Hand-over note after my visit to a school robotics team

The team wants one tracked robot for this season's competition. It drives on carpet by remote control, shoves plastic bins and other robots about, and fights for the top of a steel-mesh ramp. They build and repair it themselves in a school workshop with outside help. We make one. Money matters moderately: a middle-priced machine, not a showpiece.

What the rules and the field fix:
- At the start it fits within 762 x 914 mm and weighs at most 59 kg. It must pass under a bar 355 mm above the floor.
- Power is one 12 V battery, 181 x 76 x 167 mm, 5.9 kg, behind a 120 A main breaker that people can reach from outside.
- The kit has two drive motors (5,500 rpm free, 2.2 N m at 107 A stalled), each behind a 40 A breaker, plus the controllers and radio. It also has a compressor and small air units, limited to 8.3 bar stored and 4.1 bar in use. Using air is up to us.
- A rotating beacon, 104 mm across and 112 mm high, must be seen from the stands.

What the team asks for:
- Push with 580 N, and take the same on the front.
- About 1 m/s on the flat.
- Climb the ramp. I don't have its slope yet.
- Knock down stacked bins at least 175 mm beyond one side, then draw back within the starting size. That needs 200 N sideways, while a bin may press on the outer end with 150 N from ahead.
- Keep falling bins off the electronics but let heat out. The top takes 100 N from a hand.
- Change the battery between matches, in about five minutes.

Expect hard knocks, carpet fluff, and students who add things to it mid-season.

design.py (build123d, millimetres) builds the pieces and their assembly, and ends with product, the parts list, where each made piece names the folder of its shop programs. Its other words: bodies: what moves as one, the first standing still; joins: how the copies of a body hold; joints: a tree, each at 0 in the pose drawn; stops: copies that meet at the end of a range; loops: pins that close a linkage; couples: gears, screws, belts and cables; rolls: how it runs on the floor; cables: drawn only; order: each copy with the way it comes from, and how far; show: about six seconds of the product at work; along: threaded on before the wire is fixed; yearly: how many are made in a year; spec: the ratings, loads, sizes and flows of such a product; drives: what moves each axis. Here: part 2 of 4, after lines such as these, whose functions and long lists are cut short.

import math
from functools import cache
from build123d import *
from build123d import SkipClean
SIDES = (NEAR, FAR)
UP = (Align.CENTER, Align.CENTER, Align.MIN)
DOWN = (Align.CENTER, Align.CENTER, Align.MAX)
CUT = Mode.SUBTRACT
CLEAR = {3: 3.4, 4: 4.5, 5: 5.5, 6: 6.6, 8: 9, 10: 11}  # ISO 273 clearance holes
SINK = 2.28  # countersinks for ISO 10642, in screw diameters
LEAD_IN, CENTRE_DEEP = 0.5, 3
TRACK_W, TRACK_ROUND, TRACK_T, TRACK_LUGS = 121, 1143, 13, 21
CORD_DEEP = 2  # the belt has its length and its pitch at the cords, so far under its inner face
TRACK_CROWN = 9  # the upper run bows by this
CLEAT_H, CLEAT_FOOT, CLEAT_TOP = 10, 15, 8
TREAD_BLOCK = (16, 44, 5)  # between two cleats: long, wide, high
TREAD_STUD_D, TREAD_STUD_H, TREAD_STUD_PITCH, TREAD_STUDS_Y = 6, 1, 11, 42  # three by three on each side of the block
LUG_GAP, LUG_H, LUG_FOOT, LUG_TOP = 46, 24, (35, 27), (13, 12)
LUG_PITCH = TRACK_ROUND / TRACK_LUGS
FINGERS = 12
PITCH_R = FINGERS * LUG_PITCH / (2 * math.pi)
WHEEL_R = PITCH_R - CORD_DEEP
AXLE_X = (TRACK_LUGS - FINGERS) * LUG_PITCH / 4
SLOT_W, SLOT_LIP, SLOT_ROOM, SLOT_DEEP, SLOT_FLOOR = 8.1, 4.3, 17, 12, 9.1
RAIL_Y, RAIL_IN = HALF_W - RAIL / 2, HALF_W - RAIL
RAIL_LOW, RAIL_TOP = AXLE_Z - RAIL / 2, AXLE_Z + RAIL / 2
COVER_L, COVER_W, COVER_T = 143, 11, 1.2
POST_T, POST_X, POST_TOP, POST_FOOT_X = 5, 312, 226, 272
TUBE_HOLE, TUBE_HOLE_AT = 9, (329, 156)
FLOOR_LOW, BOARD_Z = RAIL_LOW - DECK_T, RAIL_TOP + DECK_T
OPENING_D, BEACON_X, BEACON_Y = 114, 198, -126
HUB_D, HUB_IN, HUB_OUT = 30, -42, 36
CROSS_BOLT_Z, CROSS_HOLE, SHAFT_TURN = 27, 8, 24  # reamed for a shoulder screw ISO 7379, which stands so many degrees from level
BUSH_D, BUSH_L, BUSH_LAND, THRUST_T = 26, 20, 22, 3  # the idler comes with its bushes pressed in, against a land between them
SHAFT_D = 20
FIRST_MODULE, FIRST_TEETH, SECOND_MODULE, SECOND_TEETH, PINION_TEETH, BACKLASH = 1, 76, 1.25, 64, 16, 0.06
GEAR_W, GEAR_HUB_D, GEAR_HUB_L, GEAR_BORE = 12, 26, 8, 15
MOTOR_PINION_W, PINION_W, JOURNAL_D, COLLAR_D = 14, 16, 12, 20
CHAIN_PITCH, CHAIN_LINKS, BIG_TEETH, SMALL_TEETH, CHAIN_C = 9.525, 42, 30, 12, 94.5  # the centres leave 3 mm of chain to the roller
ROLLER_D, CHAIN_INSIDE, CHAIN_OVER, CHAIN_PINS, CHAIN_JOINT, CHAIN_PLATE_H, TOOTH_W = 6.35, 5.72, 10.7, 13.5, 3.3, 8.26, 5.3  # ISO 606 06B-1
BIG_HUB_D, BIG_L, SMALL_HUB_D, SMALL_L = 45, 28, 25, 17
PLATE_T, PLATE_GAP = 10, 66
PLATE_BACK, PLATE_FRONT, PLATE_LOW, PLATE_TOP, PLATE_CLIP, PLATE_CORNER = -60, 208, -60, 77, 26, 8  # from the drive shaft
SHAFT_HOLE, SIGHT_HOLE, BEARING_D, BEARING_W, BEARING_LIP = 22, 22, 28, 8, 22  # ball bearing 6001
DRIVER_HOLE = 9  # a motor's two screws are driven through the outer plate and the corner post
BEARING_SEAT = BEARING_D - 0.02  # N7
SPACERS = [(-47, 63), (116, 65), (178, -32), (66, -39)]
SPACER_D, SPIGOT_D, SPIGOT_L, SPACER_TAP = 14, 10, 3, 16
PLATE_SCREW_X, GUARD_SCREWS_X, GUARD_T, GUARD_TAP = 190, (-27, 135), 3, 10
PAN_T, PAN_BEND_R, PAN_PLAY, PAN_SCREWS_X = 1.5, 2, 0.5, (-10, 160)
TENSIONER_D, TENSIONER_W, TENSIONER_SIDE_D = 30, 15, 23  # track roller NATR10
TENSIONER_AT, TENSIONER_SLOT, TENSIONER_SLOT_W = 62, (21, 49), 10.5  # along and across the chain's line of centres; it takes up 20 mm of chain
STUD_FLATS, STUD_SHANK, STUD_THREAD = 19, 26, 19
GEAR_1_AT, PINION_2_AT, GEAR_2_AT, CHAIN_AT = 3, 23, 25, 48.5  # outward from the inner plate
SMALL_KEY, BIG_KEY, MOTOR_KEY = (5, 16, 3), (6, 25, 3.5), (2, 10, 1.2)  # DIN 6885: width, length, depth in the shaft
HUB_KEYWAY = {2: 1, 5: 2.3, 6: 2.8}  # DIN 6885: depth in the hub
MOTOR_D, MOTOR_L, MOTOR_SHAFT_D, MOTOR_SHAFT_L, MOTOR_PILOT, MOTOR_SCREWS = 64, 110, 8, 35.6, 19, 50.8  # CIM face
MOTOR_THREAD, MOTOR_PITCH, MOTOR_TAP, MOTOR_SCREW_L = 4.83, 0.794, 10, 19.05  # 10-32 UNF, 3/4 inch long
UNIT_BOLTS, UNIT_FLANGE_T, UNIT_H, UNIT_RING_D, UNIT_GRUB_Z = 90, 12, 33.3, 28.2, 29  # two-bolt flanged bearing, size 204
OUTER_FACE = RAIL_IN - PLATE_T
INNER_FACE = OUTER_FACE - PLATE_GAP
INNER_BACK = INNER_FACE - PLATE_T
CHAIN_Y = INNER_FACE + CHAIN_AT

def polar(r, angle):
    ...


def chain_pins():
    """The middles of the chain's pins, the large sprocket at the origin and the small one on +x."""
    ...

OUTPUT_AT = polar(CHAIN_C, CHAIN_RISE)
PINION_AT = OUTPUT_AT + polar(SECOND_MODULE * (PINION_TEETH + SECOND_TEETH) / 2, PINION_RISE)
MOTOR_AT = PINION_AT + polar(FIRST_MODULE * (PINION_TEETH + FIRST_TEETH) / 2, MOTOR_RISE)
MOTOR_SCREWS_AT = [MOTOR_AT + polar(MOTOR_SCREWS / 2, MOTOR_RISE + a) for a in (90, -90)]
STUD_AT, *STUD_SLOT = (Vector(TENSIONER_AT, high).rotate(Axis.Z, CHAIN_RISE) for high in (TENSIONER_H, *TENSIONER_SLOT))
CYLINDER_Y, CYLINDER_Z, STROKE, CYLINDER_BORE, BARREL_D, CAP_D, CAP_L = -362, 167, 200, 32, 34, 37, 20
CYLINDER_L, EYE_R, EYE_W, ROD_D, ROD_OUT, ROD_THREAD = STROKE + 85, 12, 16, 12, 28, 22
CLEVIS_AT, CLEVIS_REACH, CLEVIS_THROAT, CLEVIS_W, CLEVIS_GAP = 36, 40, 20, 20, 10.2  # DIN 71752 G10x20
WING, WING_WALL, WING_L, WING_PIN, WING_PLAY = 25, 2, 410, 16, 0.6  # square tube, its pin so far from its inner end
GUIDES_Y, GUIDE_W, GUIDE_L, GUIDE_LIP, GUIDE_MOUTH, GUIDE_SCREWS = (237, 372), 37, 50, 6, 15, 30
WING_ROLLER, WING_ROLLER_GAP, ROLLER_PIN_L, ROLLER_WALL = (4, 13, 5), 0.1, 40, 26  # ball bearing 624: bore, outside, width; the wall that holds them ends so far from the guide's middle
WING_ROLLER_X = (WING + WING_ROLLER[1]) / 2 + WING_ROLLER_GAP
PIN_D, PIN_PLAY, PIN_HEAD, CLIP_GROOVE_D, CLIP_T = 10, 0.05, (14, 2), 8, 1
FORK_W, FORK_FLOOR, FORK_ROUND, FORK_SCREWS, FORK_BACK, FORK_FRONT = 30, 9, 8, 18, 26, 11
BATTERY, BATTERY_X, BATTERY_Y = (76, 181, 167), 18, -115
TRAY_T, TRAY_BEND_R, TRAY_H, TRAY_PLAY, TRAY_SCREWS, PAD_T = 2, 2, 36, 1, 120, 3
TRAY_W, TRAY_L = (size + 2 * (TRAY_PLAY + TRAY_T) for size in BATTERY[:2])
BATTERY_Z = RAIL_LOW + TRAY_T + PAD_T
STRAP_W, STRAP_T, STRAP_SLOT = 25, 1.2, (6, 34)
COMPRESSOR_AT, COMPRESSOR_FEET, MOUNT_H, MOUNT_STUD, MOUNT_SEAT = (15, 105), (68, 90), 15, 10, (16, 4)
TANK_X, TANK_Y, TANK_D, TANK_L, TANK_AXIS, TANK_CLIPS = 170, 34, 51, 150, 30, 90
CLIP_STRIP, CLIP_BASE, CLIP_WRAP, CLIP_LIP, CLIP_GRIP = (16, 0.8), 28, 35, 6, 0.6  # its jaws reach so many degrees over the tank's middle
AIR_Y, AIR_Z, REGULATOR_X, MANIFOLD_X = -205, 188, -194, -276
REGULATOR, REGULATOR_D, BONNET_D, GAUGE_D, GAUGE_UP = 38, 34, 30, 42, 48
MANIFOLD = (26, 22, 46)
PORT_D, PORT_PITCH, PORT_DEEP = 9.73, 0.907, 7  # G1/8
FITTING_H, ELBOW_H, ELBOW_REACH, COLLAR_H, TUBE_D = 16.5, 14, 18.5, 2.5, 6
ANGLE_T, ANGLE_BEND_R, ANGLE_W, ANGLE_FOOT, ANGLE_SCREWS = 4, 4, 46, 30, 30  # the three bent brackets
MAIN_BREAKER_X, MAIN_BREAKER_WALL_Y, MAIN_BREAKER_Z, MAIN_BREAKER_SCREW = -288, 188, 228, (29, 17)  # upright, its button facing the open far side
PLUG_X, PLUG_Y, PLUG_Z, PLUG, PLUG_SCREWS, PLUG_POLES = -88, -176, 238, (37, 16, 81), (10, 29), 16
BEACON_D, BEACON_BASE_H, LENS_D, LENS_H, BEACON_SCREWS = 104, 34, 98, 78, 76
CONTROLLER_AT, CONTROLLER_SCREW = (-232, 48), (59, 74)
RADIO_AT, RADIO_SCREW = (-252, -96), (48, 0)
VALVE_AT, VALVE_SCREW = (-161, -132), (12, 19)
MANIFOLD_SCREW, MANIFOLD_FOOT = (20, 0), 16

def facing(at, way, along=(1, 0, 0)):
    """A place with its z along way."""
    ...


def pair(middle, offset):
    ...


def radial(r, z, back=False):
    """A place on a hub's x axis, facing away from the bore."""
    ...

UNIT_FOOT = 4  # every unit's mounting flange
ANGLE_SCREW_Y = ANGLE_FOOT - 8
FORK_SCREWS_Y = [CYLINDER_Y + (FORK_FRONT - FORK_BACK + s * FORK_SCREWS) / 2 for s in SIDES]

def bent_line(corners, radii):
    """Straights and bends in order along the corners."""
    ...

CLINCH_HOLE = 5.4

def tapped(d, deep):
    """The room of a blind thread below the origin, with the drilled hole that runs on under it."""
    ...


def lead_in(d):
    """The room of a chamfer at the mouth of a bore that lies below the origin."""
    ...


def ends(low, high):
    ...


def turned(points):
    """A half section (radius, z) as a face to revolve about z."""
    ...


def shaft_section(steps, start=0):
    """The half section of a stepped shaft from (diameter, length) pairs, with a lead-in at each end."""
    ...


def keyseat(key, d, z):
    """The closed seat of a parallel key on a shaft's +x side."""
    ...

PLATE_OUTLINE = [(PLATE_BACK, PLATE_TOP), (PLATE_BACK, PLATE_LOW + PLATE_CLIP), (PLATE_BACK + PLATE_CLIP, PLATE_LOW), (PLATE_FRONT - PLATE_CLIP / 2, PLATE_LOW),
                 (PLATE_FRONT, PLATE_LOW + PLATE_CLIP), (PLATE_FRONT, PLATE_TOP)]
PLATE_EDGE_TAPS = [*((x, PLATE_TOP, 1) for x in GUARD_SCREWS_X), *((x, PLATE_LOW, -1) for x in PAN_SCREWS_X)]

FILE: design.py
def make_side_plate(outer, hand):
    """A gearbox wall about the drive shaft, its inside face on top; hand -1 is the mirrored one."""
    with BuildPart() as plate:
        with BuildSketch():
            Polygon(*PLATE_OUTLINE)
            fillet(vertices(), PLATE_CORNER)
        extrude(amount=-PLATE_T)
        for at, d in plate_holes(outer):
            with Locations(at):
                Hole(d / 2)
        if outer:
            with BuildSketch():
                SlotCenterPoint((STUD_SLOT[0] + STUD_SLOT[1]) / 2, STUD_SLOT[1], TENSIONER_SLOT_W)
            extrude(amount=-PLATE_T, mode=CUT)
        with Locations(OUTPUT_AT, PINION_AT):
            CounterBoreHole(BEARING_LIP / 2, BEARING_SEAT / 2, BEARING_W)
            add(lead_in(BEARING_SEAT), mode=CUT)
        with Locations(SPACERS):
            CounterBoreHole(CLEAR[6] / 2, SPIGOT_D / 2, SPIGOT_L + 0.5)
            add(lead_in(SPIGOT_D), mode=CUT)
        with Locations([facing((x, y, -PLATE_T / 2), (0, way, 0)) for x, y, way in PLATE_EDGE_TAPS]):
            add(tapped(4, GUARD_TAP), mode=CUT)
        if hand < 0:
            mirror(about=Plane.XZ, mode=Mode.REPLACE)
    return plate.part


def plate_holes(outer):
    own = [(MOTOR_AT, SIGHT_HOLE), (Vector(PLATE_SCREW_X, 0), CLEAR[8])] if outer else [(MOTOR_AT, MOTOR_PILOT + 0.1)]
    own += [(at, DRIVER_HOLE if outer else CLEAR[5]) for at in MOTOR_SCREWS_AT]
    return [(Vector(0, 0), SHAFT_HOLE), *((Vector(s * UNIT_BOLTS / 2, 0), CLEAR[10]) for s in SIDES), *own]


SPACER = shaft_section([(SPIGOT_D - 0.1, SPIGOT_L), (SPACER_D, PLATE_GAP), (SPIGOT_D - 0.1, SPIGOT_L)], -SPIGOT_L)


def make_spacer():
    with BuildPart() as spacer:
        revolve(turned(SPACER), Axis.Z)
        with Locations(*ends(-SPIGOT_L, PLATE_GAP + SPIGOT_L)):
            add(tapped(6, SPACER_TAP), mode=CUT)
    return spacer.part


def tip_d(module, teeth):
    return module * (teeth + 2)


def gear_outline(module, teeth):
    """Involute teeth of 20 degrees pressure angle, one of them on +x."""
    pressure, pitch_r, tip = math.radians(20), module * teeth / 2, tip_d(module, teeth) / 2
    base, root = pitch_r * math.cos(pressure), tip - 2.25 * module
    involute = lambda a: math.tan(a) - a
    half = lambda r: math.degrees((math.pi / 2 - BACKLASH / module) / teeth + involute(pressure) - involute(math.acos(min(base / r, 1))))
    radii = [max(base, root) + (tip - max(base, root)) * k / 4 for k in range(5)]
    edges = []
    for turn in (k * 360 / teeth for k in range(teeth)):
        rise, fall = [polar(r, turn - half(r)) for r in radii], [polar(r, turn + half(r)) for r in reversed(radii)]
        following = polar(radii[0], turn + 360 / teeth - half(radii[0]))
        feet = [polar(root, turn + half(root)), polar(root, turn + 180 / teeth), polar(root, turn + 360 / teeth - half(root))]
        edges += [Edge.make_spline(rise), Edge.make_three_point_arc(rise[-1], polar(tip, turn), fall[0]), Edge.make_spline(fall), Edge.make_three_point_arc(*feet)]
        if root < base:
            edges += [Edge.make_line(fall[-1], feet[0]), Edge.make_line(feet[2], following)]
    return Face(Wire(edges))


def keyed_bore(d, key):
    with BuildSketch() as bore:
        Circle(d / 2)
        Rectangle(d / 2 + HUB_KEYWAY[key[0]], key[0], align=(Align.MIN, Align.CENTER))
    return bore.sketch


PINION_BORE, PUSH_ON_D, PUSH_ON_T = MOTOR_SHAFT_D + 0.02, 13, 0.8


def make_motor_pinion():
    """Slides onto its key between two push-on clips, and passes through the hole that centres the motor."""
    with BuildPart() as pinion:
        extrude(gear_outline(FIRST_MODULE, PINION_TEETH), amount=MOTOR_PINION_W, dir=(0, 0, 1))
        extrude(keyed_bore(PINION_BORE, MOTOR_KEY), amount=MOTOR_PINION_W, mode=CUT)
        with Locations(*ends(0, MOTOR_PINION_W)):
            add(lead_in(PINION_BORE), mode=CUT)
    return pinion.part


def make_gear(module, teeth):
    with BuildPart() as gear:
        extrude(gear_outline(module, teeth), amount=GEAR_W, dir=(0, 0, 1))
        Cylinder(GEAR_HUB_D / 2, GEAR_W + GEAR_HUB_L, align=UP)
        chamfer(edges().group_by(Axis.Z)[-1], LEAD_IN)
        extrude(keyed_bore(GEAR_BORE, SMALL_KEY), amount=GEAR_W + GEAR_HUB_L, mode=CUT)
        with Locations(*ends(0, GEAR_W + GEAR_HUB_L)):
            add(lead_in(GEAR_BORE), mode=CUT)
        with Locations(radial(0, GEAR_W + GEAR_HUB_L / 2, back=True)):
            Cylinder(4 / 2, GEAR_HUB_D, align=UP, mode=CUT)
    return gear.part


def make_motor_gear_wheel():
    return make_gear(FIRST_MODULE, FIRST_TEETH)


def make_gear_wheel():
    return make_gear(SECOND_MODULE, SECOND_TEETH)


SEAT_D, JOURNAL_L, SHAFT_PLAY = GEAR_BORE - 0.02, BEARING_W - 0.5, 0.15
GEAR_L = GEAR_W + GEAR_HUB_L
COLLAR_AT, COLLAR_END = GEAR_2_AT + GEAR_W, CHAIN_AT - TOOTH_W / 2
PINION_SHAFT_KEYS = [GEAR_1_AT + GEAR_L / 2 - 1]
OUTPUT_SHAFT_KEYS = [COLLAR_AT - GEAR_L / 2, COLLAR_END + SMALL_L / 2 + 0.3]


def gear_shaft_section(d, start, end):
    """Two journals for 6001 bearings, seats for the keyed wheels, and a larger step between them."""
    return shaft_section([(JOURNAL_D, JOURNAL_L), (SEAT_D, start), (d, end - start), (SEAT_D, PLATE_GAP - SHAFT_PLAY - end), (JOURNAL_D, JOURNAL_L)], -JOURNAL_L)


def make_pinion_shaft():
    with BuildPart() as shaft:
        revolve(turned(gear_shaft_section(SEAT_D + 0.1, PINION_2_AT, PINION_2_AT + PINION_W)), Axis.Z)
        extrude(Pos(0, 0, PINION_2_AT) * gear_outline(SECOND_MODULE, PINION_TEETH), amount=PINION_W, dir=(0, 0, 1))
        for z in PINION_SHAFT_KEYS:
            extrude(keyseat(SMALL_KEY, GEAR_BORE, z), amount=GEAR_BORE, mode=CUT)
    return shaft.part


def make_output_shaft():
    with BuildPart() as shaft:
        revolve(turned(gear_shaft_section(COLLAR_D, COLLAR_AT, COLLAR_END)), Axis.Z)
        for z in OUTPUT_SHAFT_KEYS:
            extrude(keyseat(SMALL_KEY, GEAR_BORE, z), amount=GEAR_BORE, mode=CUT)
    return shaft.part


STUD_HEXAGON, STUD_RELIEF = OUTER_FACE - CHAIN_Y - TENSIONER_W / 2, (7.7, 3)
STUD_PIN = [(PIN_D - 0.03, TENSIONER_W + 0.2), (CLIP_GROOVE_D, CLIP_T + 0.05), (PIN_D - 0.03, 1.6)]
TENSIONER_STUD = shaft_section([(10, STUD_THREAD - STUD_RELIEF[1]), STUD_RELIEF, (10, STUD_SHANK - STUD_THREAD), (STUD_FLATS - 1, STUD_HEXAGON), *STUD_PIN], -STUD_SHANK)


def make_tensioner_stud():
    """Carries the roller that bears on the chain's upper run; it is set along its slot in the outer plate, and its nut is reached over the rail."""
    with BuildPart() as stud:
        revolve(turned(TENSIONER_STUD), Axis.Z)
        add(hexagon(STUD_FLATS, 0, STUD_HEXAGON))
    return stud.part


GUARD_SCREWS = [(AXLE_X + x, y) for x in GUARD_SCREWS_X for y in (INNER_FACE - PLATE_T / 2, OUTER_FACE + PLATE_T / 2)]


def make_gear_cover():
    """Lies on both side plates; its round ear carries the beacon on the near side."""
    with BuildPart() as cover:
        with BuildSketch():
            with Locations((AXLE_X + PLATE_BACK + PLATE_CORNER, INNER_BACK)):
                Rectangle(PLATE_FRONT - PLATE_BACK - 2 * PLATE_CORNER, RAIL_IN - INNER_BACK, align=Align.MIN)
            with Locations((BEACON_X, -BEACON_Y)):
                Circle(BEACON_D / 2)
            fillet(vertices().filter_by_position(Axis.Y, INNER_BACK - 1, RAIL_IN + 1), 3)
            with Locations(GUARD_SCREWS + pair((BEACON_X, -BEACON_Y), (0, BEACON_SCREWS / 2))):
                Circle(CLEAR[4] / 2, mode=CUT)
        extrude(amount=GUARD_T / 2, both=True)
    return cover.part


PAN_Y, PAN_W = (INNER_BACK + RAIL_IN) / 2, PLATE_GAP + 2 * (PLATE_T - PAN_PLAY)
PAN_SCREWS = [(x, s * (PLATE_GAP + PLATE_T) / 2) for x in PAN_SCREWS_X for s in SIDES]


@cache
def pan_line():
    """The middle of the sheet, down the back of the side plates, under them and up their front."""
    corners = [Vector(x + math.copysign(PAN_PLAY + PAN_T / 2, x), 0, z - PAN_T / 2 * (z < PLATE_TOP)) for x, z in PLATE_OUTLINE]
    return bent_line(corners, [PAN_BEND_R + PAN_T / 2] * 4)


def make_gear_pan():
    """With the cover it shuts the gears and the chain in, and it keeps their grease off the carpet."""
    start = pan_line()[0]
    with BuildPart() as pan:
        with BuildSketch(Plane(origin=start @ 0, x_dir=(0, 1, 0), z_dir=start % 0)):
            Rectangle(PAN_W, PAN_T)
        sweep(path=Wire(pan_line()))
        with Locations(PAN_SCREWS):
            Hole(CLEAR[4] / 2)
    return pan.part


# ---------------------------------------------------------------- Tray and brackets
def flange_section(height, t, r):
    """The side view of a bend and its upright, from where the flat ends at the origin."""
    with BuildSketch() as side:
        with Locations((0, r + t)):
            Circle(r + t)
            Circle(r, mode=CUT)
        Rectangle(r + t, r + t, align=Align.MIN, mode=Mode.INTERSECT)
        with Locations((r, r + t)):
            Rectangle(t, height - r - t, align=Align.MIN)
    return side.sketch


TRAY_FLAT = (TRAY_W - 2 * (TRAY_T + TRAY_BEND_R), TRAY_L - 2 * (TRAY_T + TRAY_BEND_R))
TRAY_END_W, TRAY_SIDE_L = TRAY_FLAT[0] - 8, TRAY_FLAT[1] - 8


def make_battery_tray():
    with BuildPart() as tray:
        Box(*TRAY_FLAT, TRAY_T, align=UP)
        for turn, reach, long in ((0, TRAY_FLAT[0], TRAY_SIDE_L), (90, TRAY_FLAT[1], TRAY_END_W), (180, TRAY_FLAT[0], TRAY_SIDE_L), (270, TRAY_FLAT[1], TRAY_END_W)):
            extrude(Rot(0, 0, turn) * Pos(reach / 2, 0) * Rot(90, 0, 0) * flange_section(TRAY_H, TRAY_T, TRAY_BEND_R), amount=long / 2, both=True)
        with Locations(pair((0, 0), (0, TRAY_SCREWS / 2))):
            Hole(CLEAR[4] / 2)
    return tray.part


def make_battery_pad():
    with BuildPart() as pad:
        with BuildSketch():
            RectangleRounded(*TRAY_FLAT, 4)
            with Locations(pair((0, 0), (0, TRAY_SCREWS / 2))):
                Circle(5, mode=CUT)
        extrude(amount=PAD_T)
    return pad.part


REGULATOR_ANGLE = (ANGLE_W, AIR_Z - BOARD_Z + 22, [(0, AIR_Z - BOARD_Z, BONNET_D + 0.5)])
PLUG_ANGLE = (ANGLE_W, PLUG_Z - BOARD_Z + 38, [(0, PLUG_Z - BOARD_Z + z, CLINCH_HOLE) for z in PLUG_SCREWS])
BREAKER_ANGLE = (76, MAIN_BREAKER_Z - BOARD_Z + 26, [(x, MAIN_BREAKER_Z - BOARD_Z - y, CLINCH_HOLE) for x, y in pair((0, 0), MAIN_BREAKER_SCREW)])


def make_angle(wide, height, holes):
    """A bent bracket: its foot runs along +y from the outside of its upright."""
    bend = ANGLE_T + ANGLE_BEND_R
    with BuildPart() as angle:
        extrude(Pos(0, bend) * Rot(0, 0, -90) * Rot(90, 0, 0) * flange_section(height, ANGLE_T, ANGLE_BEND_R), amount=wide / 2, both=True)
        with Locations((0, (ANGLE_FOOT + bend) / 2)):
            Box(wide, ANGLE_FOOT - bend, ANGLE_T, align=UP)
        with Locations(pair((0, ANGLE_SCREW_Y), (ANGLE_SCREWS / 2, 0))):
            Hole(CLEAR[4] / 2)
        for x, z, d in holes:
            with Locations(Pos(x, 0, z) * Rot(90, 0, 0)):
                Hole(d / 2)
    return angle.part


def make_breaker_bracket():
    return make_angle(*BREAKER_ANGLE)


def make_regulator_bracket():
    return make_angle(*REGULATOR_ANGLE)


def make_plug_bracket():
    return make_angle(*PLUG_ANGLE)


# ---------------------------------------------------------------- Wing
PIN_Z, FORK_GAP = CYLINDER_Z - RAIL_TOP, EYE_W + 0.2
GUIDE_ROOM = WING + WING_PLAY
GUIDE_FLOOR, GUIDE_H = PIN_Z - GUIDE_ROOM / 2, PIN_Z + GUIDE_ROOM / 2 + GUIDE_LIP
PLUG_HEAD, PLUG_DEEP = 4, 13


def make_cylinder_fork():
    with BuildPart() as fork:
        with Locations((0, (FORK_FRONT - FORK_BACK) / 2)):
            Box(FORK_W, FORK_BACK + FORK_FRONT, PIN_Z + EYE_R, align=UP)
        fillet(edges().group_by(Axis.Z)[-1].filter_by(Axis.X), FORK_ROUND)
        with Locations((0, 0, FORK_FLOOR)):
            Box(FORK_GAP, 2 * FORK_BACK, 2 * PIN_Z, align=UP, mode=CUT)
        with Locations([(0, y - CYLINDER_Y, FORK_FLOOR) for y in FORK_SCREWS_Y]):
            CounterSinkHole(CLEAR[6] / 2, SINK * 6 / 2, depth=FORK_FLOOR + 1, counter_sink_angle=90)
        with Locations(Pos(0, 0, PIN_Z) * Rot(0, 90, 0)):
            Hole(PIN_D / 2)
            with Locations(*ends(-FORK_W / 2, FORK_W / 2)):
                add(lead_in(PIN_D), mode=CUT)
    return fork.part


def make_wing():
    """Along x from its pin; the clevis lies inside it."""
    with BuildPart() as wing:
        with BuildSketch(Plane.YZ.offset(-WING_PIN)):
            Rectangle(WING, WING)
            Rectangle(WING - 2 * WING_WALL, WING - 2 * WING_WALL, mode=CUT)
        extrude(amount=WING_L)
        Hole(PIN_D / 2)
    return wing.part


def make_wing_guide():
    """Two of them, wide apart, take the wing's side load off the piston rod, each on two rollers in its thick wall."""
    with BuildPart() as guide:
        Box(GUIDE_W, GUIDE_L, GUIDE_H, align=UP)
        Box(ROLLER_WALL, GUIDE_L, GUIDE_H, align=(Align.MIN, Align.CENTER, Align.MIN))
        with Locations((0, 0, GUIDE_FLOOR)):
            Box(GUIDE_ROOM, GUIDE_L, GUIDE_ROOM, align=UP, mode=CUT)
            Box(GUIDE_MOUTH, GUIDE_L, GUIDE_H, align=UP, mode=CUT)
        with Locations([(0, s * GUIDE_SCREWS / 2, GUIDE_FLOOR) for s in SIDES]):
            CounterSinkHole(CLEAR[6] / 2, SINK * 6 / 2, depth=GUIDE_FLOOR + 1, counter_sink_angle=90)
        with Locations((WING_ROLLER_X, 0, PIN_Z)):
            Box(WING_ROLLER[1] + 2, WING_ROLLER[1] + 2, 2 * WING_ROLLER[2] + 0.6, mode=CUT)
            Hole(WING_ROLLER[0] / 2)
    return guide.part


def make_roller_pin():
    with BuildPart() as dowel:
        revolve(turned(shaft_section([(WING_ROLLER[0], ROLLER_PIN_L)])), Axis.Z)
    return dowel.part


def make_wing_plug():
    inside = WING - 2 * WING_WALL
    with BuildPart() as plug:
        Box(WING, WING, PLUG_HEAD, align=UP)
        chamfer(edges().group_by(Axis.Z)[-1], 1.5)
        Box(inside + 0.04, inside + 0.04, PLUG_DEEP, align=DOWN)
        Box(inside - 4, inside - 4, PLUG_DEEP, align=DOWN, mode=CUT)
    return plug.part


def pin_section(grip):
    """A headed pin from the face under its head, with a groove for an E-clip DIN 6799 8."""
    return shaft_section([PIN_HEAD, (PIN_D - PIN_PLAY, grip + 0.2), (CLIP_GROOVE_D, CLIP_T + 0.05), (PIN_D - PIN_PLAY, 1.6)], -PIN_HEAD[1])


def make_pin(grip):
    with BuildPart() as pin:
        revolve(turned(pin_section(grip)), Axis.Z)
    return pin.part


# ---------------------------------------------------------------- Bought: fasteners
CAP_HEAD = {MOTOR_THREAD: (7.9, 4), 6: (10, 5), 8: (13, 6)}  # ASME B18.3 and ISO 4762: across, key
BUTTON_HEAD = {4: (7.6, 2.2, 2.5), 5: (9.5, 2.75, 3), 6: (10.5, 3.3, 4), 10: (17.5, 5.5, 6)}  # ISO 7380: across, high, key
HEX_HEAD = {6: (10, 4), 8: (13, 5.3), 10: (16, 6.4)}  # ISO 4017: across the flats, high
LOCK_NUT = {4: (7, 3.2, 5), 6: (10, 5.2, 7), 10: (16, 8.4, 11.4)}  # ISO 10511: across the flats, hexagon, whole
THIN_NUT = {6: (10, 3), 10: (16, 5)}  # ISO 4035
WASHER = {4: (4.3, 9, 0.8), 6: (6.4, 12, 1.6), 8: (8.4, 16, 1.6), 10: (10.5, 20, 2), 20: (21, 37, THRUST_T)}  # ISO 7089, and nylon for 20
LARGE_WASHER = (10.5, 30, 2.5)  # ISO 7093


def hexagon(flats, z, high):
    return Solid.extrude(Face(Wire.make_polygon([polar(flats / math.sqrt(3), a) + Vector(0, 0, z) for a in range(0, 360, 60)])), (0, 0, high))


@cache
def make_screw(standard, d, length):
    shank = [(0, -length), (0.4 * d, -length), (d / 2, 0.1 * d - length)]
    with BuildPart() as screw:
        if standard == "ISO4762":
            (across, key), top = CAP_HEAD[d], d
            revolve(turned([*shank, (d / 2, 0), (across / 2, 0), (across / 2, 0.9 * d), (0.45 * across, top), (0, top)]), Axis.Z)
        elif standard == "ISO7380":
            across, top, key = BUTTON_HEAD[d]
            revolve(turned([*shank, (d / 2, 0), (across / 2, 0), (across / 2, 0.15 * top), (0.43 * across, 0.55 * top), (0.24 * across, top), (0, top)]), Axis.Z)
        elif standard == "ISO10642":
            top, key = 0, 0.6 * d
            revolve(turned([*shank, (d / 2, -0.62 * d), (1.12 * d, 0), (0, 0)]), Axis.Z)
        else:
            top, key = 0, d / 2 * (standard == "ISO4026")
            revolve(turned([*shank, (d / 2, 0), (0, 0)]), Axis.Z)
        if key:
            add(hexagon(key, top, -0.4 * d), mode=CUT)
        else:
            add(hexagon(HEX_HEAD[d][0], 0, HEX_HEAD[d][1]))
    return screw.part


SHOULDER_HEAD, SHOULDER_NECK, SHOULDER_THREAD = (13, 5.5, 4), (4.58, 2.6), 11  # ISO 7379, 8 with M6: across, high, key; across, long; long


def make_shoulder_screw():
    """From the end of its ground shoulder, which alone bears in hub and shaft."""
    across, high, key = SHOULDER_HEAD
    with BuildPart() as screw:
        revolve(turned(shaft_section([(6, SHOULDER_THREAD - SHOULDER_NECK[1]), SHOULDER_NECK, (CROSS_HOLE - 0.02, HUB_D), (across, high)], -SHOULDER_THREAD)), Axis.Z)
        add(hexagon(key, HUB_D + high, -0.6 * high), mode=CUT)
    return screw.part


@cache
def make_nut(d, flats, high, whole=0):
    with BuildPart() as nut:
        add(hexagon(flats, 0, high))
        if whole:
            with Locations((0, 0, high)):
                Cone(0.47 * flats, 0.4 * flats, whole - high, align=UP)
        Hole(d / 2)
    return nut.part


@cache
def make_ring(bore, outside, high):
    with BuildPart() as ring:
        Cylinder(outside / 2, high, align=UP)
        Hole(bore / 2)
    return ring.part


NUT_BALL_D, NUT_BALL_X = 3.5, 11.6


@cache
def make_slot_nut(d):
    """Slot 8 nut; z = 0 bears under the lips. Its sprung ball presses on the slot's floor and keeps it where it is put."""
    half = [(3.9, 1.2), (3.9, 0), (6.75, 0), (6.75, -4), (4.35, -6.4)]
    with BuildPart() as nut:
        with BuildSketch(Plane.YZ.offset(-8)):
            Polygon(*((-y, z) for y, z in half), *reversed(half))
        extrude(amount=22)
        with Locations((NUT_BALL_X, 0, SLOT_LIP - SLOT_DEEP + NUT_BALL_D / 2)):
            Sphere(NUT_BALL_D / 2)
        Hole(d / 2)
    return nut.part


def make_clinch_nut():
    with BuildPart() as nut:
        Cylinder(7.9 / 2, 2, align=UP)
        Cylinder(CLINCH_HOLE / 2, 0.9, align=DOWN)
        Hole(4 / 2)
    return nut.part


def make_key(key):
    with BuildPart() as bar:
        with BuildSketch():
            SlotOverall(key[1], key[0])
        extrude(amount=key[0])
    return bar.part


def make_e_clip():
    with BuildPart() as clip:
        with BuildSketch():
            Circle(8)
            Circle(CLIP_GROOVE_D / 2, mode=CUT)
            Polygon((0, -3.5), (4, -3.5), (9, -5), (9, 5), (4, 3.5), (0, 3.5), mode=CUT)
        extrude(amount=CLIP_T)
    return clip.part


def make_grommet():
    with BuildPart() as grommet:
        Cylinder(TUBE_HOLE / 2, POST_T)
        with Locations(*ends(-POST_T / 2, POST_T / 2)):
            Cylinder(TUBE_HOLE / 2 + 2, 1.5, align=UP)
        Hole(TUBE_D / 2 + 0.25)
    return grommet.part


def make_sight_plug():
    with BuildPart() as plug:
        Cylinder(SIGHT_HOLE / 2 + 0.02, PLATE_T - 1, align=DOWN)
        Cylinder(SIGHT_HOLE / 2 + 1.5, 1, align=UP)
        with Locations((0, 0, 1)):
            Cylinder(SIGHT_HOLE / 2 - 1.2, PLATE_T - 1, align=DOWN, mode=CUT)
    return plug.part


def make_slot_cover():
    half = [(COVER_W / 2 - 1, COVER_T), (COVER_W / 2, 0), (SLOT_W / 2, 0), (SLOT_W / 2, -SLOT_LIP), (SLOT_W / 2 + 0.4, -SLOT_LIP), (SLOT_W / 2 - 0.4, -SLOT_LIP - 1.2), (SLOT_W / 2 - 0.9, -SLOT_LIP - 1.2), (SLOT_W / 2 - 0.9, 0)]
    with BuildPart() as cover:
        with BuildSketch(Plane.YZ):
            Polygon(*((-y, z) for y, z in half), *reversed(half))
        extrude(amount=COVER_L)
    return cover.part


# ---------------------------------------------------------------- Bought: track and drive
CROWN_SPAN = (AXLE_X ** 2 + TRACK_CROWN ** 2) / (2 * TRACK_CROWN)
CROWN_ANGLE = math.degrees(math.asin(AXLE_X / CROWN_SPAN))


def track_line(r):
    """The loop at r from the axles, clockwise from the top of the sprocket."""
    nose, tail = Vector(AXLE_X, 0), Vector(-AXLE_X, 0)
    a, b, c, d = nose + polar(r, 90 - CROWN_ANGLE), nose + polar(r, -90), tail + polar(r, -90), tail + polar(r, 90 + CROWN_ANGLE)
    return Wire([Edge.make_three_point_arc(a, nose + polar(r, 0), b), Edge.make_line(b, c), Edge.make_three_point_arc(c, tail + polar(r, 180), d), Edge.make_three_point_arc(d, (0, r + TRACK_CROWN), a)])


def make_track():
    """Lugs and cleats are evenly spaced along the cords, where the belt keeps its length."""
    line, cords = track_line(WHEEL_R), track_line(PITCH_R)
    first = PITCH_R * math.radians((90 - CROWN_ANGLE - SHAFT_TURN - 180 / FINGERS) % (360 / FINGERS))

    def on_track(s):
        """The place on the inner face at s along the cords: z outward, y across."""
        u = (first + s * cords.length / TRACK_ROUND) / cords.length % 1
        return facing(cords @ u, (cords % u).rotate(Axis.Z, 90), cords % u) * Pos(0, 0, -CORD_DEEP)

    places = [on_track(k * LUG_PITCH / 2) for k in range(2 * TRACK_LUGS)]
    studs = [on_track((k + 0.5) * LUG_PITCH + a * TREAD_STUD_PITCH) * Pos(0, s * TREAD_STUDS_Y + b * TREAD_STUD_PITCH, TRACK_T)
             for k in range(TRACK_LUGS) for s in SIDES for a in (-1, 0, 1) for b in (-1, 0, 1)]
    frustum = lambda foot, top, z0, z1, y=0: Solid.make_loft([Wire.make_rect(*size).moved(Pos(0, y * (LUG_GAP / 2 + LUG_FOOT[1] / 2), z)) for size, z in ((foot, z0), (top, z1))], ruled=True)
    lugs = [frustum(LUG_FOOT, LUG_TOP, 0.5, -LUG_H, s) for s in SIDES]
    cleat = frustum((CLEAT_FOOT, TRACK_W - 1), (CLEAT_TOP, TRACK_W - 3), TRACK_T - 1, TRACK_T + CLEAT_H)
    block = frustum((TREAD_BLOCK[0] + 3, TREAD_BLOCK[1] + 3), TREAD_BLOCK[:2], TRACK_T - 1, TRACK_T + TREAD_BLOCK[2])
    with BuildPart() as track:
        extrude(Face(track_line(WHEEL_R + TRACK_T), [line]), amount=TRACK_W / 2, both=True)
        add([part.moved(place) for place in places[::2] for part in (*lugs, cleat)] + [block.moved(place) for place in places[1::2]])
        with Locations(studs):
            Cylinder(TREAD_STUD_D / 2, 2 * TREAD_STUD_H)
    return track.part


def make_flange_housing():
    with BuildPart() as housing:
        with BuildSketch():
            Circle(30)
            with Locations(pair((0, 0), (UNIT_BOLTS / 2, 0))):
                Circle(11.5)
            make_hull()
        extrude(amount=UNIT_FLANGE_T)
        with Locations((0, 0, UNIT_FLANGE_T)):
            Cone(28, 27.6, 13.5, align=UP)
        with Locations(Pos(0, 0, 19.5) * Rot(0, 0, -50) * Rot(0, 90, 0)):  # grease nipple
            Cylinder(3.5, 34, align=UP)
            Cylinder(2.2, 38, align=UP)
        with Locations((0, 0, 25.5)):
            CounterBoreHole(UNIT_RING_D / 2 + 0.05, 21, 2.5)
        with Locations(pair((0, 0), (UNIT_BOLTS / 2, 0))):
            Hole(6)
    return housing.part


UNIT_GRUBS = [Rot(0, 0, turn) * radial(UNIT_RING_D / 2, UNIT_GRUB_Z) for turn in (-60, 60)]


def make_flange_ring():
    with BuildPart() as ring:
        with Locations((0, 0, UNIT_H)):
            Cylinder(UNIT_RING_D / 2, 31, align=DOWN)
        chamfer(edges().filter_by(GeomType.CIRCLE), 0.6)
        Hole(SHAFT_D / 2)
        with Locations(UNIT_GRUBS):
            Cylinder(6 / 2, 12, mode=CUT)
    return ring.part

def make_chain_sprocket(teeth, hub_d, length, bore, key, screw):
    p = CHAIN_PITCH / 2 / math.sin(math.pi / teeth)
    tips, seat, flank, t = p + 0.3 * ROLLER_D, 0.505 * ROLLER_D, 0.12 * ROLLER_D * (teeth + 2), math.radians(70 - 45 / teeth)
    end, centre = Vector(p - seat * math.cos(t), seat * math.sin(t)), Vector(p - (seat + flank) * math.cos(t), (seat + flank) * math.sin(t))
    r = min(tips + 0.3, centre.length + 0.98 * flank)
    tip = polar(r, math.degrees(math.atan2(centre.Y, centre.X) - math.acos((centre.length ** 2 + r ** 2 - flank ** 2) / (2 * centre.length * r))))
    on, flip = centre + ((end + tip) / 2 - centre).normalized() * flank, lambda v: Vector(v.X, -v.Y)
    with BuildPart() as sprocket:
        half, root = TOOTH_W / 2, tips - CHAIN_PITCH / 2
        revolve(turned([(0, -half), (root, -half), (tips, 1.2 - half), (tips, half - 1.2), (root, half), (hub_d / 2, half), (hub_d / 2, length - half), (0, length - half)]), Axis.Z)
        with BuildSketch(mode=Mode.PRIVATE) as gap:
            with BuildLine():
                ThreePointArc(end, (p - seat, 0), flip(end))
                ThreePointArc(flip(end), flip(on), flip(tip))
                Polyline(flip(tip), (r + 1, -tip.Y), (r + 1, tip.Y), tip)
                ThreePointArc(tip, on, end)
            make_face()
        with BuildSketch():
            with PolarLocations(0, teeth):
                add(gap.sketch)
        extrude(amount=half, both=True, mode=CUT)
        extrude(keyed_bore(bore, key), amount=length, both=True, mode=CUT)
        with Locations(radial(0, length / 2, back=True)):
            Cylinder(screw / 2, hub_d, align=UP, mode=CUT)
    return sprocket.part


def make_chain():
    """The closed loop, with the spring clip of its joining link."""
    pins = chain_pins()
    links = [Location((p + q) / 2, (0, 0, math.degrees(math.atan2(q.Y - p.Y, q.X - p.X)))) for p, q in zip(pins, pins[1:] + pins[:1])]
    with BuildPart() as chain:
        for places, z, high in ((links[::2], CHAIN_INSIDE / 2, CHAIN_PLATE_H), (links[1::2], CHAIN_OVER / 2 - 1, CHAIN_PLATE_H - 0.4)):
            with BuildSketch(Plane.XY.offset(z)):
                with Locations(places):
                    SlotCenterToCenter(CHAIN_PITCH, high)
            extrude(amount=1.5 if high == CHAIN_PLATE_H else 1)
        mirror(about=Plane.XY)
        with Locations(pins):
            Cylinder(ROLLER_D / 2, CHAIN_INSIDE)
            Cylinder(3.28 / 2, CHAIN_PINS)
        with BuildSketch(Plane.XY.offset(CHAIN_OVER / 2)):
            with Locations(links[1]):
                SlotCenterToCenter(CHAIN_PITCH, CHAIN_PLATE_H - 1.5)
        extrude(amount=1)
        with Locations(pins[1:3]):
            Cylinder(3.28 / 2, CHAIN_PINS / 2 + CHAIN_JOINT, align=UP)
    return chain.part


def make_tensioner_roller():
    with BuildPart() as roller:
        Cylinder(TENSIONER_D / 2, TENSIONER_W - 1)
        chamfer(edges().filter_by(GeomType.CIRCLE), 0.6)
        Hole(TENSIONER_SIDE_D / 2 - 2)
        with Locations(*ends(1.5 - TENSIONER_W / 2, TENSIONER_W / 2 - 1.5)):
            Cylinder(TENSIONER_SIDE_D / 2 + 0.1, 2, align=UP, mode=CUT)
    return roller.part


def make_tensioner_ring():
    with BuildPart() as ring:
        Cylinder(TENSIONER_SIDE_D / 2 - 2.02, TENSIONER_W)
        with Locations(*ends(1.45 - TENSIONER_W / 2, TENSIONER_W / 2 - 1.45)):
            Cylinder(TENSIONER_SIDE_D / 2, 1.45, align=UP)
        Hole(PIN_D / 2)
    return ring.part


MOTOR_KEY_Z = PLATE_T + GEAR_1_AT + GEAR_W / 2
ARMATURE = (40, 70, -18)  # diameter, length, its front
MOTOR_GROMMET = facing((0, MOTOR_D / 2 + 3, 18 - MOTOR_L), (0, 1, 0), (0, 0, 1))


def make_motor_case():
    with BuildPart() as case:
        revolve(turned([(0, 2.5), (MOTOR_PILOT / 2, 2.5), (MOTOR_PILOT / 2, 0), (MOTOR_D / 2 - 1, 0), (MOTOR_D / 2, -1), (MOTOR_D / 2, -9), (MOTOR_D / 2 - 0.5, -9.5), (MOTOR_D / 2 - 0.5, 10.5 - MOTOR_L),
                        (MOTOR_D / 2, 10 - MOTOR_L), (MOTOR_D / 2, 3 - MOTOR_L), (MOTOR_D / 2 - 3, -MOTOR_L), (0, -MOTOR_L)]), Axis.Z)
        with Locations(MOTOR_GROMMET):
            Box(16, 12, 6, align=DOWN)
        with Locations((0, 0, ARMATURE[2] + 1)):
            Cylinder(ARMATURE[0] / 2 + 0.5, ARMATURE[1] + 2, align=DOWN, mode=CUT)
        with Locations((0, 0, 6 - MOTOR_L)):
            Cylinder(MOTOR_SHAFT_D / 2 + 0.03, MOTOR_L, align=UP, mode=CUT)
        with Locations(pair((0, 0), (0, MOTOR_SCREWS / 2))):
            Cylinder(MOTOR_THREAD / 2, MOTOR_TAP, align=DOWN, mode=CUT)
    return case.part


def make_motor_rotor():
    with BuildPart() as rotor:
        revolve(turned(shaft_section([(MOTOR_SHAFT_D, MOTOR_SHAFT_L + MOTOR_L - 6.2)], 6.2 - MOTOR_L)), Axis.Z)
        with Locations((0, 0, ARMATURE[2])):
            Cylinder(ARMATURE[0] / 2, ARMATURE[1], align=DOWN)
        extrude(keyseat(MOTOR_KEY, MOTOR_SHAFT_D, MOTOR_KEY_Z), amount=MOTOR_SHAFT_D, mode=CUT)
    return rotor.part


# ---------------------------------------------------------------- Bought: air
def port(deep=PORT_DEEP):
    return Solid.make_cylinder(PORT_D / 2, deep, Plane.XY.offset(-deep))


REAR_PORT = facing((1.5 - CAP_D / 2, 0, EYE_R + CAP_L / 2), (-1, 0, 0), (0, 0, 1))
FRONT_PORT = facing((0, 1.5 - CAP_D / 2, CYLINDER_L - CAP_L / 2), (0, -1, 0), (0, 0, 1))
PISTON_Z = EYE_R + CAP_L


def make_cylinder_barrel():
    """From its rear pivot, which lies along x."""
    with BuildPart() as barrel:
        with Locations((0, 0, EYE_R), (0, 0, CYLINDER_L - CAP_L)):
            Cylinder(CAP_D / 2, CAP_L, align=UP)
        chamfer(edges().filter_by(GeomType.CIRCLE), 1)
        with Locations((0, 0, PISTON_Z)):
            Cylinder(BARREL_D / 2, CYLINDER_L - CAP_L - PISTON_Z, align=UP)
            Cylinder(CYLINDER_BORE / 2, CYLINDER_L - CAP_L - PISTON_Z, align=UP, mode=CUT)
        with Locations((0, 0, CYLINDER_L)):
            Cylinder(11, ROD_OUT - 6, align=UP)
            Cylinder(ROD_D / 2 + 0.05, 2 * ROD_OUT, mode=CUT)
        Box(EYE_W, 2 * EYE_R, EYE_R, align=UP)
        with Locations(Rot(0, 90, 0)):
            Cylinder(EYE_R, EYE_W)
            Cylinder(PIN_D / 2, 2 * EYE_W, mode=CUT)
        with Locations(REAR_PORT, FRONT_PORT):
            add(port(), mode=CUT)
            Cylinder(8, 3, align=UP, mode=CUT)
    return barrel.part


def make_cylinder_rod():
    piston = CYLINDER_L - CAP_L - PISTON_Z - STROKE
    with BuildPart() as rod:
        revolve(turned(shaft_section([(CYLINDER_BORE - 0.1, piston), (ROD_D, CYLINDER_L + ROD_OUT - PISTON_Z - piston), (10, ROD_THREAD)], PISTON_Z)), Axis.Z)
    return rod.part


def make_clevis():
    with BuildPart() as clevis:
        Cylinder(9, 15, align=UP)
        with Locations((0, 0, 15)):
            Box(CLEVIS_W, CLEVIS_W, CLEVIS_REACH - 15 + 12, align=UP)
        fillet(edges().group_by(Axis.Z)[-1].filter_by(Axis.X), 8)
        with Locations((0, 0, CLEVIS_REACH - CLEVIS_THROAT)):
            Box(CLEVIS_GAP, CLEVIS_W, CLEVIS_REACH, align=UP, mode=CUT)
        Cylinder(10 / 2, CLEVIS_REACH - CLEVIS_THROAT, align=UP, mode=CUT)
        with Locations(radial(0, CLEVIS_REACH)):
            Hole(PIN_D / 2)
    return clevis.part


ELBOW_MOUTH = facing((ELBOW_REACH, 0, ELBOW_H), (1, 0, 0), (0, 0, 1))


def make_fitting(elbow):
    """Push-in fitting G1/8 for 6 mm tube, its hexagon seated on z = 0."""
    with BuildPart() as fitting:
        add([port(6), hexagon(13, 0, 5)])
        Cylinder(5.9, ELBOW_H + 6.4 if elbow else FITTING_H, align=UP)
        with Locations(ELBOW_MOUTH if elbow else Pos(0, 0, FITTING_H)):
            if elbow:
                Cylinder(6.2, ELBOW_REACH, align=DOWN)
            Cylinder(TUBE_D / 2, 14.5, align=DOWN, mode=CUT)
            Cylinder(2.1, 20, align=DOWN, mode=CUT)
            Cylinder(4, 4.5, align=DOWN, mode=CUT)
        with Locations((0, 0, -6)):
            Cylinder(2.1, ELBOW_H + 7, align=UP, mode=CUT)
    return fitting.part


def make_flow_control():
    """An elbow with a needle that throttles the air going into the cylinder, which starts from vented rooms."""
    with BuildPart() as control:
        add(make_fitting(True))
        with Locations((0, 0, ELBOW_H + 6.4)):
            Cylinder(3.5, 3, align=UP)
            with Locations((0, 0, 3)):
                Box(7, 1, 1.5, align=DOWN, mode=CUT)
    return control.part


def make_collar():
    with BuildPart() as collar:
        Cylinder(5.5, COLLAR_H, align=UP)
        Cylinder(4, 4.5, align=DOWN)
        Hole(TUBE_D / 2)
    return collar.part


TANK_PORTS = [facing((s * TANK_L / 2, 0, 0), (s, 0, 0), (0, 0, 1)) for s in SIDES]


def make_tank():
    with BuildPart() as tank:
        with Locations(Rot(0, 90, 0)):
            Cylinder(TANK_D / 2, TANK_L)
            fillet(edges().filter_by(GeomType.CIRCLE), 5)
            Cylinder(TANK_D / 2 - 1, TANK_L - 2 * PORT_DEEP, mode=CUT)
        with Locations(TANK_PORTS):
            add(port(), mode=CUT)
    return tank.part


def make_tank_clip():
    """Its jaws are drawn closer than the tank that springs them apart."""
    (wide, t), r = CLIP_STRIP, (TANK_D - CLIP_GRIP) / 2
    with BuildPart() as clip:
        with BuildSketch(Plane.YZ):
            Rectangle(CLIP_BASE, TANK_AXIS, align=(Align.CENTER, Align.MIN))
            with Locations((0, TANK_AXIS)):
                Circle(r + t)
                Circle(r, mode=CUT)
                Polygon((0, 0), polar(2 * TANK_D, CLIP_WRAP), polar(2 * TANK_D, 180 - CLIP_WRAP), mode=CUT)
                with PolarLocations(r + CLIP_LIP / 2, 2, CLIP_WRAP, 180 - 2 * CLIP_WRAP, endpoint=True):
                    Rectangle(CLIP_LIP, t)
            with Locations((0, t)):
                Rectangle(CLIP_BASE - 2 * t, TANK_AXIS, align=(Align.CENTER, Align.MIN), mode=CUT)
        extrude(amount=wide / 2, both=True)
        Hole(CLEAR[4] / 2)
    return clip.part


COMPRESSOR_FOOT, HEAD_Y, HEAD_Z, COMPRESSOR_GROMMET = 3, 50, 120, Pos(0, -62, 65)
COMPRESSOR_PORTS = [facing((26, HEAD_Y, HEAD_Z - 9), (1, 0, 0), (0, 0, 1)), Pos(-8, HEAD_Y, HEAD_Z)]


def make_compressor():
    with BuildPart() as compressor:
        with BuildSketch():
            RectangleRounded(COMPRESSOR_FEET[0] + 12, COMPRESSOR_FEET[1] + 14, 6)
            with GridLocations(*COMPRESSOR_FEET, 2, 2):
                Circle(CLEAR[4] / 2, mode=CUT)
        extrude(amount=COMPRESSOR_FOOT)
        Box(30, 80, 12, align=UP)
        with Locations(Pos(0, -25, 35) * Rot(90, 0, 0)):
            Cylinder(28, 100)
        with Locations((0, HEAD_Y, COMPRESSOR_FOOT)):
            Box(50, 50, 66, align=UP)
            Cylinder(18, HEAD_Z - 10, align=UP)
        with Locations([(0, HEAD_Y, z) for z in range(74, 100, 6)]):
            Cylinder(26, 2, align=UP)
        with Locations((0, HEAD_Y, HEAD_Z)):
            Box(52, 52, 18, align=DOWN)
        with Locations(COMPRESSOR_GROMMET):
            Box(18, 8, 6, align=DOWN)
        with Locations(COMPRESSOR_PORTS):
            add(port(), mode=CUT)
    return compressor.part


def make_rubber_mount():
    with BuildPart() as mount:
        Cylinder(7.5, MOUNT_H, align=UP)
        with Locations((0, 0, MOUNT_H / 2)):
            Cylinder(4 / 2, MOUNT_H + 2 * MOUNT_STUD)
    return mount.part


TEE, TEE_L, TEE_BRANCH = 14, 30, (14, 12)  # across, long; its branch from the axis and from the shoulder
TEE_PORTS = [Pos(0, 0, TEE_L), radial(*TEE_BRANCH)]


def make_tee():
    with BuildPart() as tee:
        add(port(6))
        Box(TEE, TEE, TEE_L, align=UP)
        with Locations(TEE_PORTS[1]):
            Cylinder(TEE / 2 - 0.5, TEE_BRANCH[0], align=DOWN)
        with Locations(TEE_PORTS):
            add(port(9), mode=CUT)
            Cylinder(2.1, TEE_BRANCH[0], align=DOWN, mode=CUT)
        with Locations(TEE_PORTS[0]):
            Cylinder(2.1, TEE_L + 6, align=DOWN, mode=CUT)
    return tee.part


def make_relief_valve():
    with BuildPart() as valve:
        add([port(6), hexagon(14, 0, 10)])
        Cylinder(6, 28, align=UP)
        Cylinder(2.5, 33, align=UP)
    return valve.part


SWITCH_TABS = [Pos(4 * s, 0, 34) for s in SIDES]


def make_pressure_switch():
    with BuildPart() as switch:
        add([port(6), hexagon(19, 0, 7)])
        Cylinder(10, 28, align=UP)
        fillet(edges().group_by(Axis.Z)[-1], 2)
        with Locations(SWITCH_TABS):
            Box(0.8, 6, 7, align=DOWN)
    return switch.part


VENT_FLATS, VENT_STEM_Z = 17, 21


def vent_stem():
    """The lever's stem, with the collar that keeps it in the valve."""
    with BuildPart() as stem:
        with Locations(Pos(0, -VENT_FLATS / 2, VENT_STEM_Z) * Rot(-90, 0, 0)):
            Cylinder(2, 3, align=UP)
            with Locations((0, 0, 3)):
                Cylinder(3, 1.5, align=UP)
    return stem.part


def make_vent_valve():
    with BuildPart() as valve:
        add([port(6), hexagon(VENT_FLATS, 0, 30)])
        with Locations((0, 0, 8)):
            Cylinder(2.5, 22, align=UP, mode=CUT)
        add(vent_stem(), mode=CUT)
    return valve.part


def make_vent_lever():
    with BuildPart() as lever:
        with BuildSketch(Plane.XZ.offset(VENT_FLATS / 2)):
            with Locations((0, VENT_STEM_Z)):
                SlotOverall(26, 11, rotation=90)
        extrude(amount=7)
        add(vent_stem())
    return lever.part


MANIFOLD_PORTS = [facing((-MANIFOLD[0] / 2, 0, AIR_Z - BOARD_Z), (-1, 0, 0), (0, 0, 1)), facing((MANIFOLD[0] / 2, 0, AIR_Z - BOARD_Z), (1, 0, 0), (0, 0, 1)),
                  facing((0, MANIFOLD[1] / 2, AIR_Z - BOARD_Z - 14), (0, 1, 0)), Pos(0, 0, MANIFOLD[2])]


def flange(long, wide, screw):
    """The mounting flange of a unit on the board, with its two holes."""
    with BuildSketch() as outline:
        RectangleRounded(long, wide, 3)
        with Locations(pair((0, 0), screw)):
            Circle(CLEAR[4] / 2, mode=CUT)
    return outline.sketch


def make_manifold():
    with BuildPart() as manifold:
        extrude(Pos(0, MANIFOLD_FOOT) * flange(52, MANIFOLD_FOOT, MANIFOLD_SCREW), amount=UNIT_FOOT)
        Box(*MANIFOLD, align=UP)
        with Locations(MANIFOLD_PORTS):
            add(port(6.5), mode=CUT)
            Cylinder(2, 13, align=DOWN, mode=CUT)
        with Locations((0, 0, MANIFOLD[2])):
            Cylinder(2, 26, align=DOWN, mode=CUT)
    return manifold.part


REGULATOR_PORTS = [facing((-REGULATOR / 2, 0, 0), (-1, 0, 0), (0, 0, 1)), facing((REGULATOR / 2, 0, 0), (1, 0, 0), (0, 1, 0)), facing((0, REGULATOR / 2, 0), (0, 1, 0))]
BONNET_L, PANEL_NUT_T, STEM_D, STEM_L = 11, 6, 10, 10


def make_regulator():
    """About its ports, the knob toward +z."""
    with BuildPart() as regulator:
        Box(REGULATOR, REGULATOR, REGULATOR_D)
        chamfer(edges().filter_by(Axis.Z), 6)
        Cylinder(BONNET_D / 2, REGULATOR_D / 2 + BONNET_L, align=UP)
        Cylinder(STEM_D / 2, REGULATOR_D / 2 + BONNET_L + STEM_L, align=UP)
        with Locations(REGULATOR_PORTS):
            add(port(9), mode=CUT)
            Cylinder(2, REGULATOR / 2 - 3, align=DOWN, mode=CUT)
        Cylinder(6, 12, mode=CUT)  # its valve chamber
    return regulator.part


def make_regulator_knob():
    with BuildPart() as knob:
        Cylinder(18, 18, align=UP)
        fillet(edges().group_by(Axis.Z)[-1], 7)
        with PolarLocations(19, 12):
            Cylinder(2, 10, align=UP, mode=CUT)
        Cylinder(STEM_D / 2 - 0.02, STEM_L + 1, align=UP, mode=CUT)
    return knob.part


GAUGE_FACE, GAUGE_BACK = 12, -10


def make_gauge_case():
    """About the dial's middle, with its stem below."""
    with BuildPart() as case:
        with Locations((0, 0, GAUGE_BACK)):
            Cylinder(GAUGE_D / 2, GAUGE_FACE + 3 - GAUGE_BACK, align=UP)
        fillet(edges().filter_by(GeomType.CIRCLE), 1.2)
        with Locations((0, 0, GAUGE_FACE)):
            Cylinder(GAUGE_D / 2 - 2.5, 3, align=UP, mode=CUT)
            Cylinder(1, 5.5, align=DOWN, mode=CUT)
        with Locations(facing((0, REGULATOR / 2 - GAUGE_UP, 0), (0, 1, 0))):
            Box(12, 12, 10, align=UP)
            add(port(8))
    return case.part


def make_gauge_dial():
    with BuildPart() as dial:
        with BuildSketch(Plane.XY.offset(GAUGE_FACE)):
            Circle(GAUGE_D / 2 - 2.6)
            with PolarLocations(GAUGE_D * 0.37, 13, -45, 270, endpoint=True):
                Rectangle(3, 0.6, mode=CUT)
        extrude(amount=0.5)
        Hole(1)
    return dial.part


def make_gauge_pointer():
    with BuildPart() as pointer:
        with BuildSketch(Plane.XY.offset(GAUGE_FACE + 0.5)):
            Circle(2)
            Polygon((-1, -5), (1, -5), (0.2, 15), (-0.2, 15), rotation=135)
        extrude(amount=0.6)
        with Locations((0, 0, GAUGE_FACE + 0.5)):
            Cylinder(1, 6, align=DOWN)
    return pointer.part


VALVE, VALVE_PORT_Z, SPOOL_CASE, COIL_L = (32, 28, 26), 16, (36, 16, 20), 22
VALVE_PORTS = [facing((0, -VALVE[1] / 2, VALVE_PORT_Z), (0, -1, 0), (0, 0, 1)), *(facing((VALVE[0] / 2, 8 * s, VALVE_PORT_Z), (1, 0, 0), (0, 0, 1)) for s in SIDES)]
COILS = [Rot(0, 0, turn) * Pos((SPOOL_CASE[0] + COIL_L) / 2, 0, VALVE[2]) for turn in (0, 180)]
COIL_SOCKET = Pos(0, 0, SPOOL_CASE[2] + 6)


def make_valve():
    with BuildPart() as valve:
        extrude(flange(VALVE[0] + 2, 48, VALVE_SCREW), amount=UNIT_FOOT)
        Box(*VALVE, align=UP)
        with Locations((0, 0, VALVE[2])):
            Box(*SPOOL_CASE, align=UP)
        with Locations(VALVE_PORTS):
            add(port(), mode=CUT)
        with Locations([facing((-VALVE[0] / 2, 8 * s, VALVE_PORT_Z), (-1, 0, 0), (0, 0, 1)) for s in SIDES]):  # exhaust silencers
            Cone(5, 3.5, 10, align=UP)
    return valve.part


def make_valve_coil():
    with BuildPart() as coil:
        Box(COIL_L, *SPOOL_CASE[1:], align=UP)
        fillet(edges().filter_by(Axis.X), 2)
        with Locations(COIL_SOCKET):
            Box(14, 10, 6, align=DOWN)
    return coil.part


# ---------------------------------------------------------------- Bought: electrics
TERMINAL_AT, TERMINAL_H = (-26, 76), 14
FUSE, FUSE_LOW, FUSE_BOLTS = (31, 11.4, 10), 3, 30  # its cover, which the terminal's boot grips, the height of that over the battery's lid, and the distance of its two bolts


def terminal_root():
    """The part of a terminal that is anchored in the battery's lid."""
    with BuildPart() as root:
        Box(14, 4, 4, align=DOWN)
        with Locations((0, 0, -4)):
            Box(16, 8, 3, align=DOWN)
    return root.part


def make_battery():
    with BuildPart() as battery:
        Box(*BATTERY, align=UP)
        fillet(edges().filter_by(Axis.Z), 4)
        with BuildSketch(Plane.XY.offset(BATTERY[2] - 18)):  # the seam of its lid
            Rectangle(*BATTERY[:2])
            RectangleRounded(BATTERY[0] - 1.6, BATTERY[1] - 1.6, 3.2, mode=CUT)
        extrude(amount=1, mode=CUT)
        with Locations((14, 0, BATTERY[2])):
            Box(22, 150, 0.8, align=DOWN, mode=CUT)
        with Locations([(TERMINAL_AT[0], s * TERMINAL_AT[1], BATTERY[2]) for s in SIDES]):
            add(terminal_root(), mode=CUT)
    return battery.part


def make_battery_terminal():
    with BuildPart() as terminal:
        Box(14, 4, TERMINAL_H, align=UP)
        add(terminal_root())
        with Locations(Pos(0, 0, TERMINAL_H - 5) * Rot(90, 0, 0)):
            add(hexagon(8, -7, 14))
    return terminal.part


def make_terminal_boot():
    """Stretched over a terminal and its bolt, with a notch for the lead; it keeps the metal lid and tools off them."""
    with BuildPart() as boot:
        Box(18, 18, TERMINAL_H + 2, align=UP)
        fillet(edges().group_by(Axis.Z)[-1], 1.5)
        Box(13.4, 13.4, TERMINAL_H, align=UP, mode=CUT)
        with Locations((-9, 0)):
            Box(6, 11, TERMINAL_H - 0.5, align=UP, mode=CUT)
    return boot.part


def make_battery_fuse():
    """In its cover, about the terminal whose bolt clamps it; the lead hangs from its far end."""
    with BuildPart() as fuse:
        with Locations((-5, 0, FUSE_LOW)):
            Box(*FUSE, align=(Align.MAX, Align.CENTER, Align.MIN))
        Box(14, 4, TERMINAL_H, align=UP, mode=CUT)
    return fuse.part


def make_strap():
    """Round the battery, its tray and the floor under them."""
    low, rim, top = FLOOR_LOW - BATTERY_Z, RAIL_LOW + TRAY_H - BATTERY_Z, BATTERY[2]
    loop = lambda t: [(s * (x + t), z) for s, way in ((1, 1), (-1, -1)) for x, z in ((TRAY_W / 2, low - t), (TRAY_W / 2, rim), (BATTERY[0] / 2, top + t))[::way]]
    with BuildPart() as strap:
        with BuildSketch(Plane.XZ):
            Polygon(*loop(STRAP_T))
            Polygon(*loop(0), mode=CUT)
        extrude(amount=STRAP_W / 2, both=True)
        with Locations((0, 0, top + STRAP_T)):  # cam buckle
            Box(36, STRAP_W + 6, 8, align=UP)
    return strap.part


def make_plug():
    """Two like halves, mated and drawn as one; the battery's half pulls off downward"""
    with BuildPart() as plug:
        Box(PLUG[0], PLUG[1], PLUG[2] / 2, align=UP)
        fillet(edges().filter_by(Axis.Z), 3)
        chamfer(edges().group_by(Axis.Z)[0], 0.8)
        with Locations([Pos(0, 0, z) * Rot(90, 0, 0) for z in PLUG_SCREWS]):
            Hole(CLEAR[4] / 2)
        with Locations([(s * PLUG_POLES / 2, 0, PLUG[2] / 2) for s in SIDES]):
            Cylinder(5, 2, align=DOWN, mode=CUT)
        mirror(about=Plane.XY)
    return plug.part


HEADER_X, HEADER_H, CONTROLLER = 58, 15, (100, 126, 29)
PWM_HEADER, RELAY_HEADER, SWITCH_HEADER, POWER_TABS, RADIO_PORT = (HEADER_X, -32), (HEADER_X, 28), (-HEADER_X, 28), [(-HEADER_X, -26), (-HEADER_X, -14)], (-22, -71)


def make_controller():
    with BuildPart() as controller:
        extrude(flange(130, 160, CONTROLLER_SCREW), amount=UNIT_FOOT)
        Box(*CONTROLLER, align=UP)
        chamfer(edges().group_by(Axis.Z)[-1], 2)
        with Locations(PWM_HEADER, RELAY_HEADER, SWITCH_HEADER):
            Box(8, 48, HEADER_H, align=UP)
        with Locations(POWER_TABS):
            Box(6, 2, HEADER_H, align=UP)
        with Locations(RADIO_PORT, (24, RADIO_PORT[1])):  # the second takes the tether
            Box(31, 12, HEADER_H + 4, align=UP)
        with Locations((-10, 71)):  # analogue port
            Box(53, 12, HEADER_H + 4, align=UP)
        with Locations((-36, 0, CONTROLLER[2])), GridLocations(0, 9, 1, 12):  # status lamps
            Cylinder(1.5, 1.6)
    return controller.part


RADIO, RADIO_SOCKET = (84, 66, 26), (20, 22, 32)


def make_radio():
    with BuildPart() as radio:
        extrude(flange(108, 30, RADIO_SCREW), amount=UNIT_FOOT)
        Box(*RADIO, align=UP)
        chamfer(edges().group_by(Axis.Z)[-1], 2)
        with Locations(RADIO_SOCKET):
            Box(31, 12, 6, align=DOWN)
        with Locations((-30, 12, RADIO[2])):  # aerial
            Cylinder(6, 16, align=UP)
            Cone(4.5, 3, 95, align=UP)
    return radio.part


PANEL, PANEL_TAB_X, PANEL_STUD_Y, TAB_TOP = (70, 96, 20), 31, -29, 28
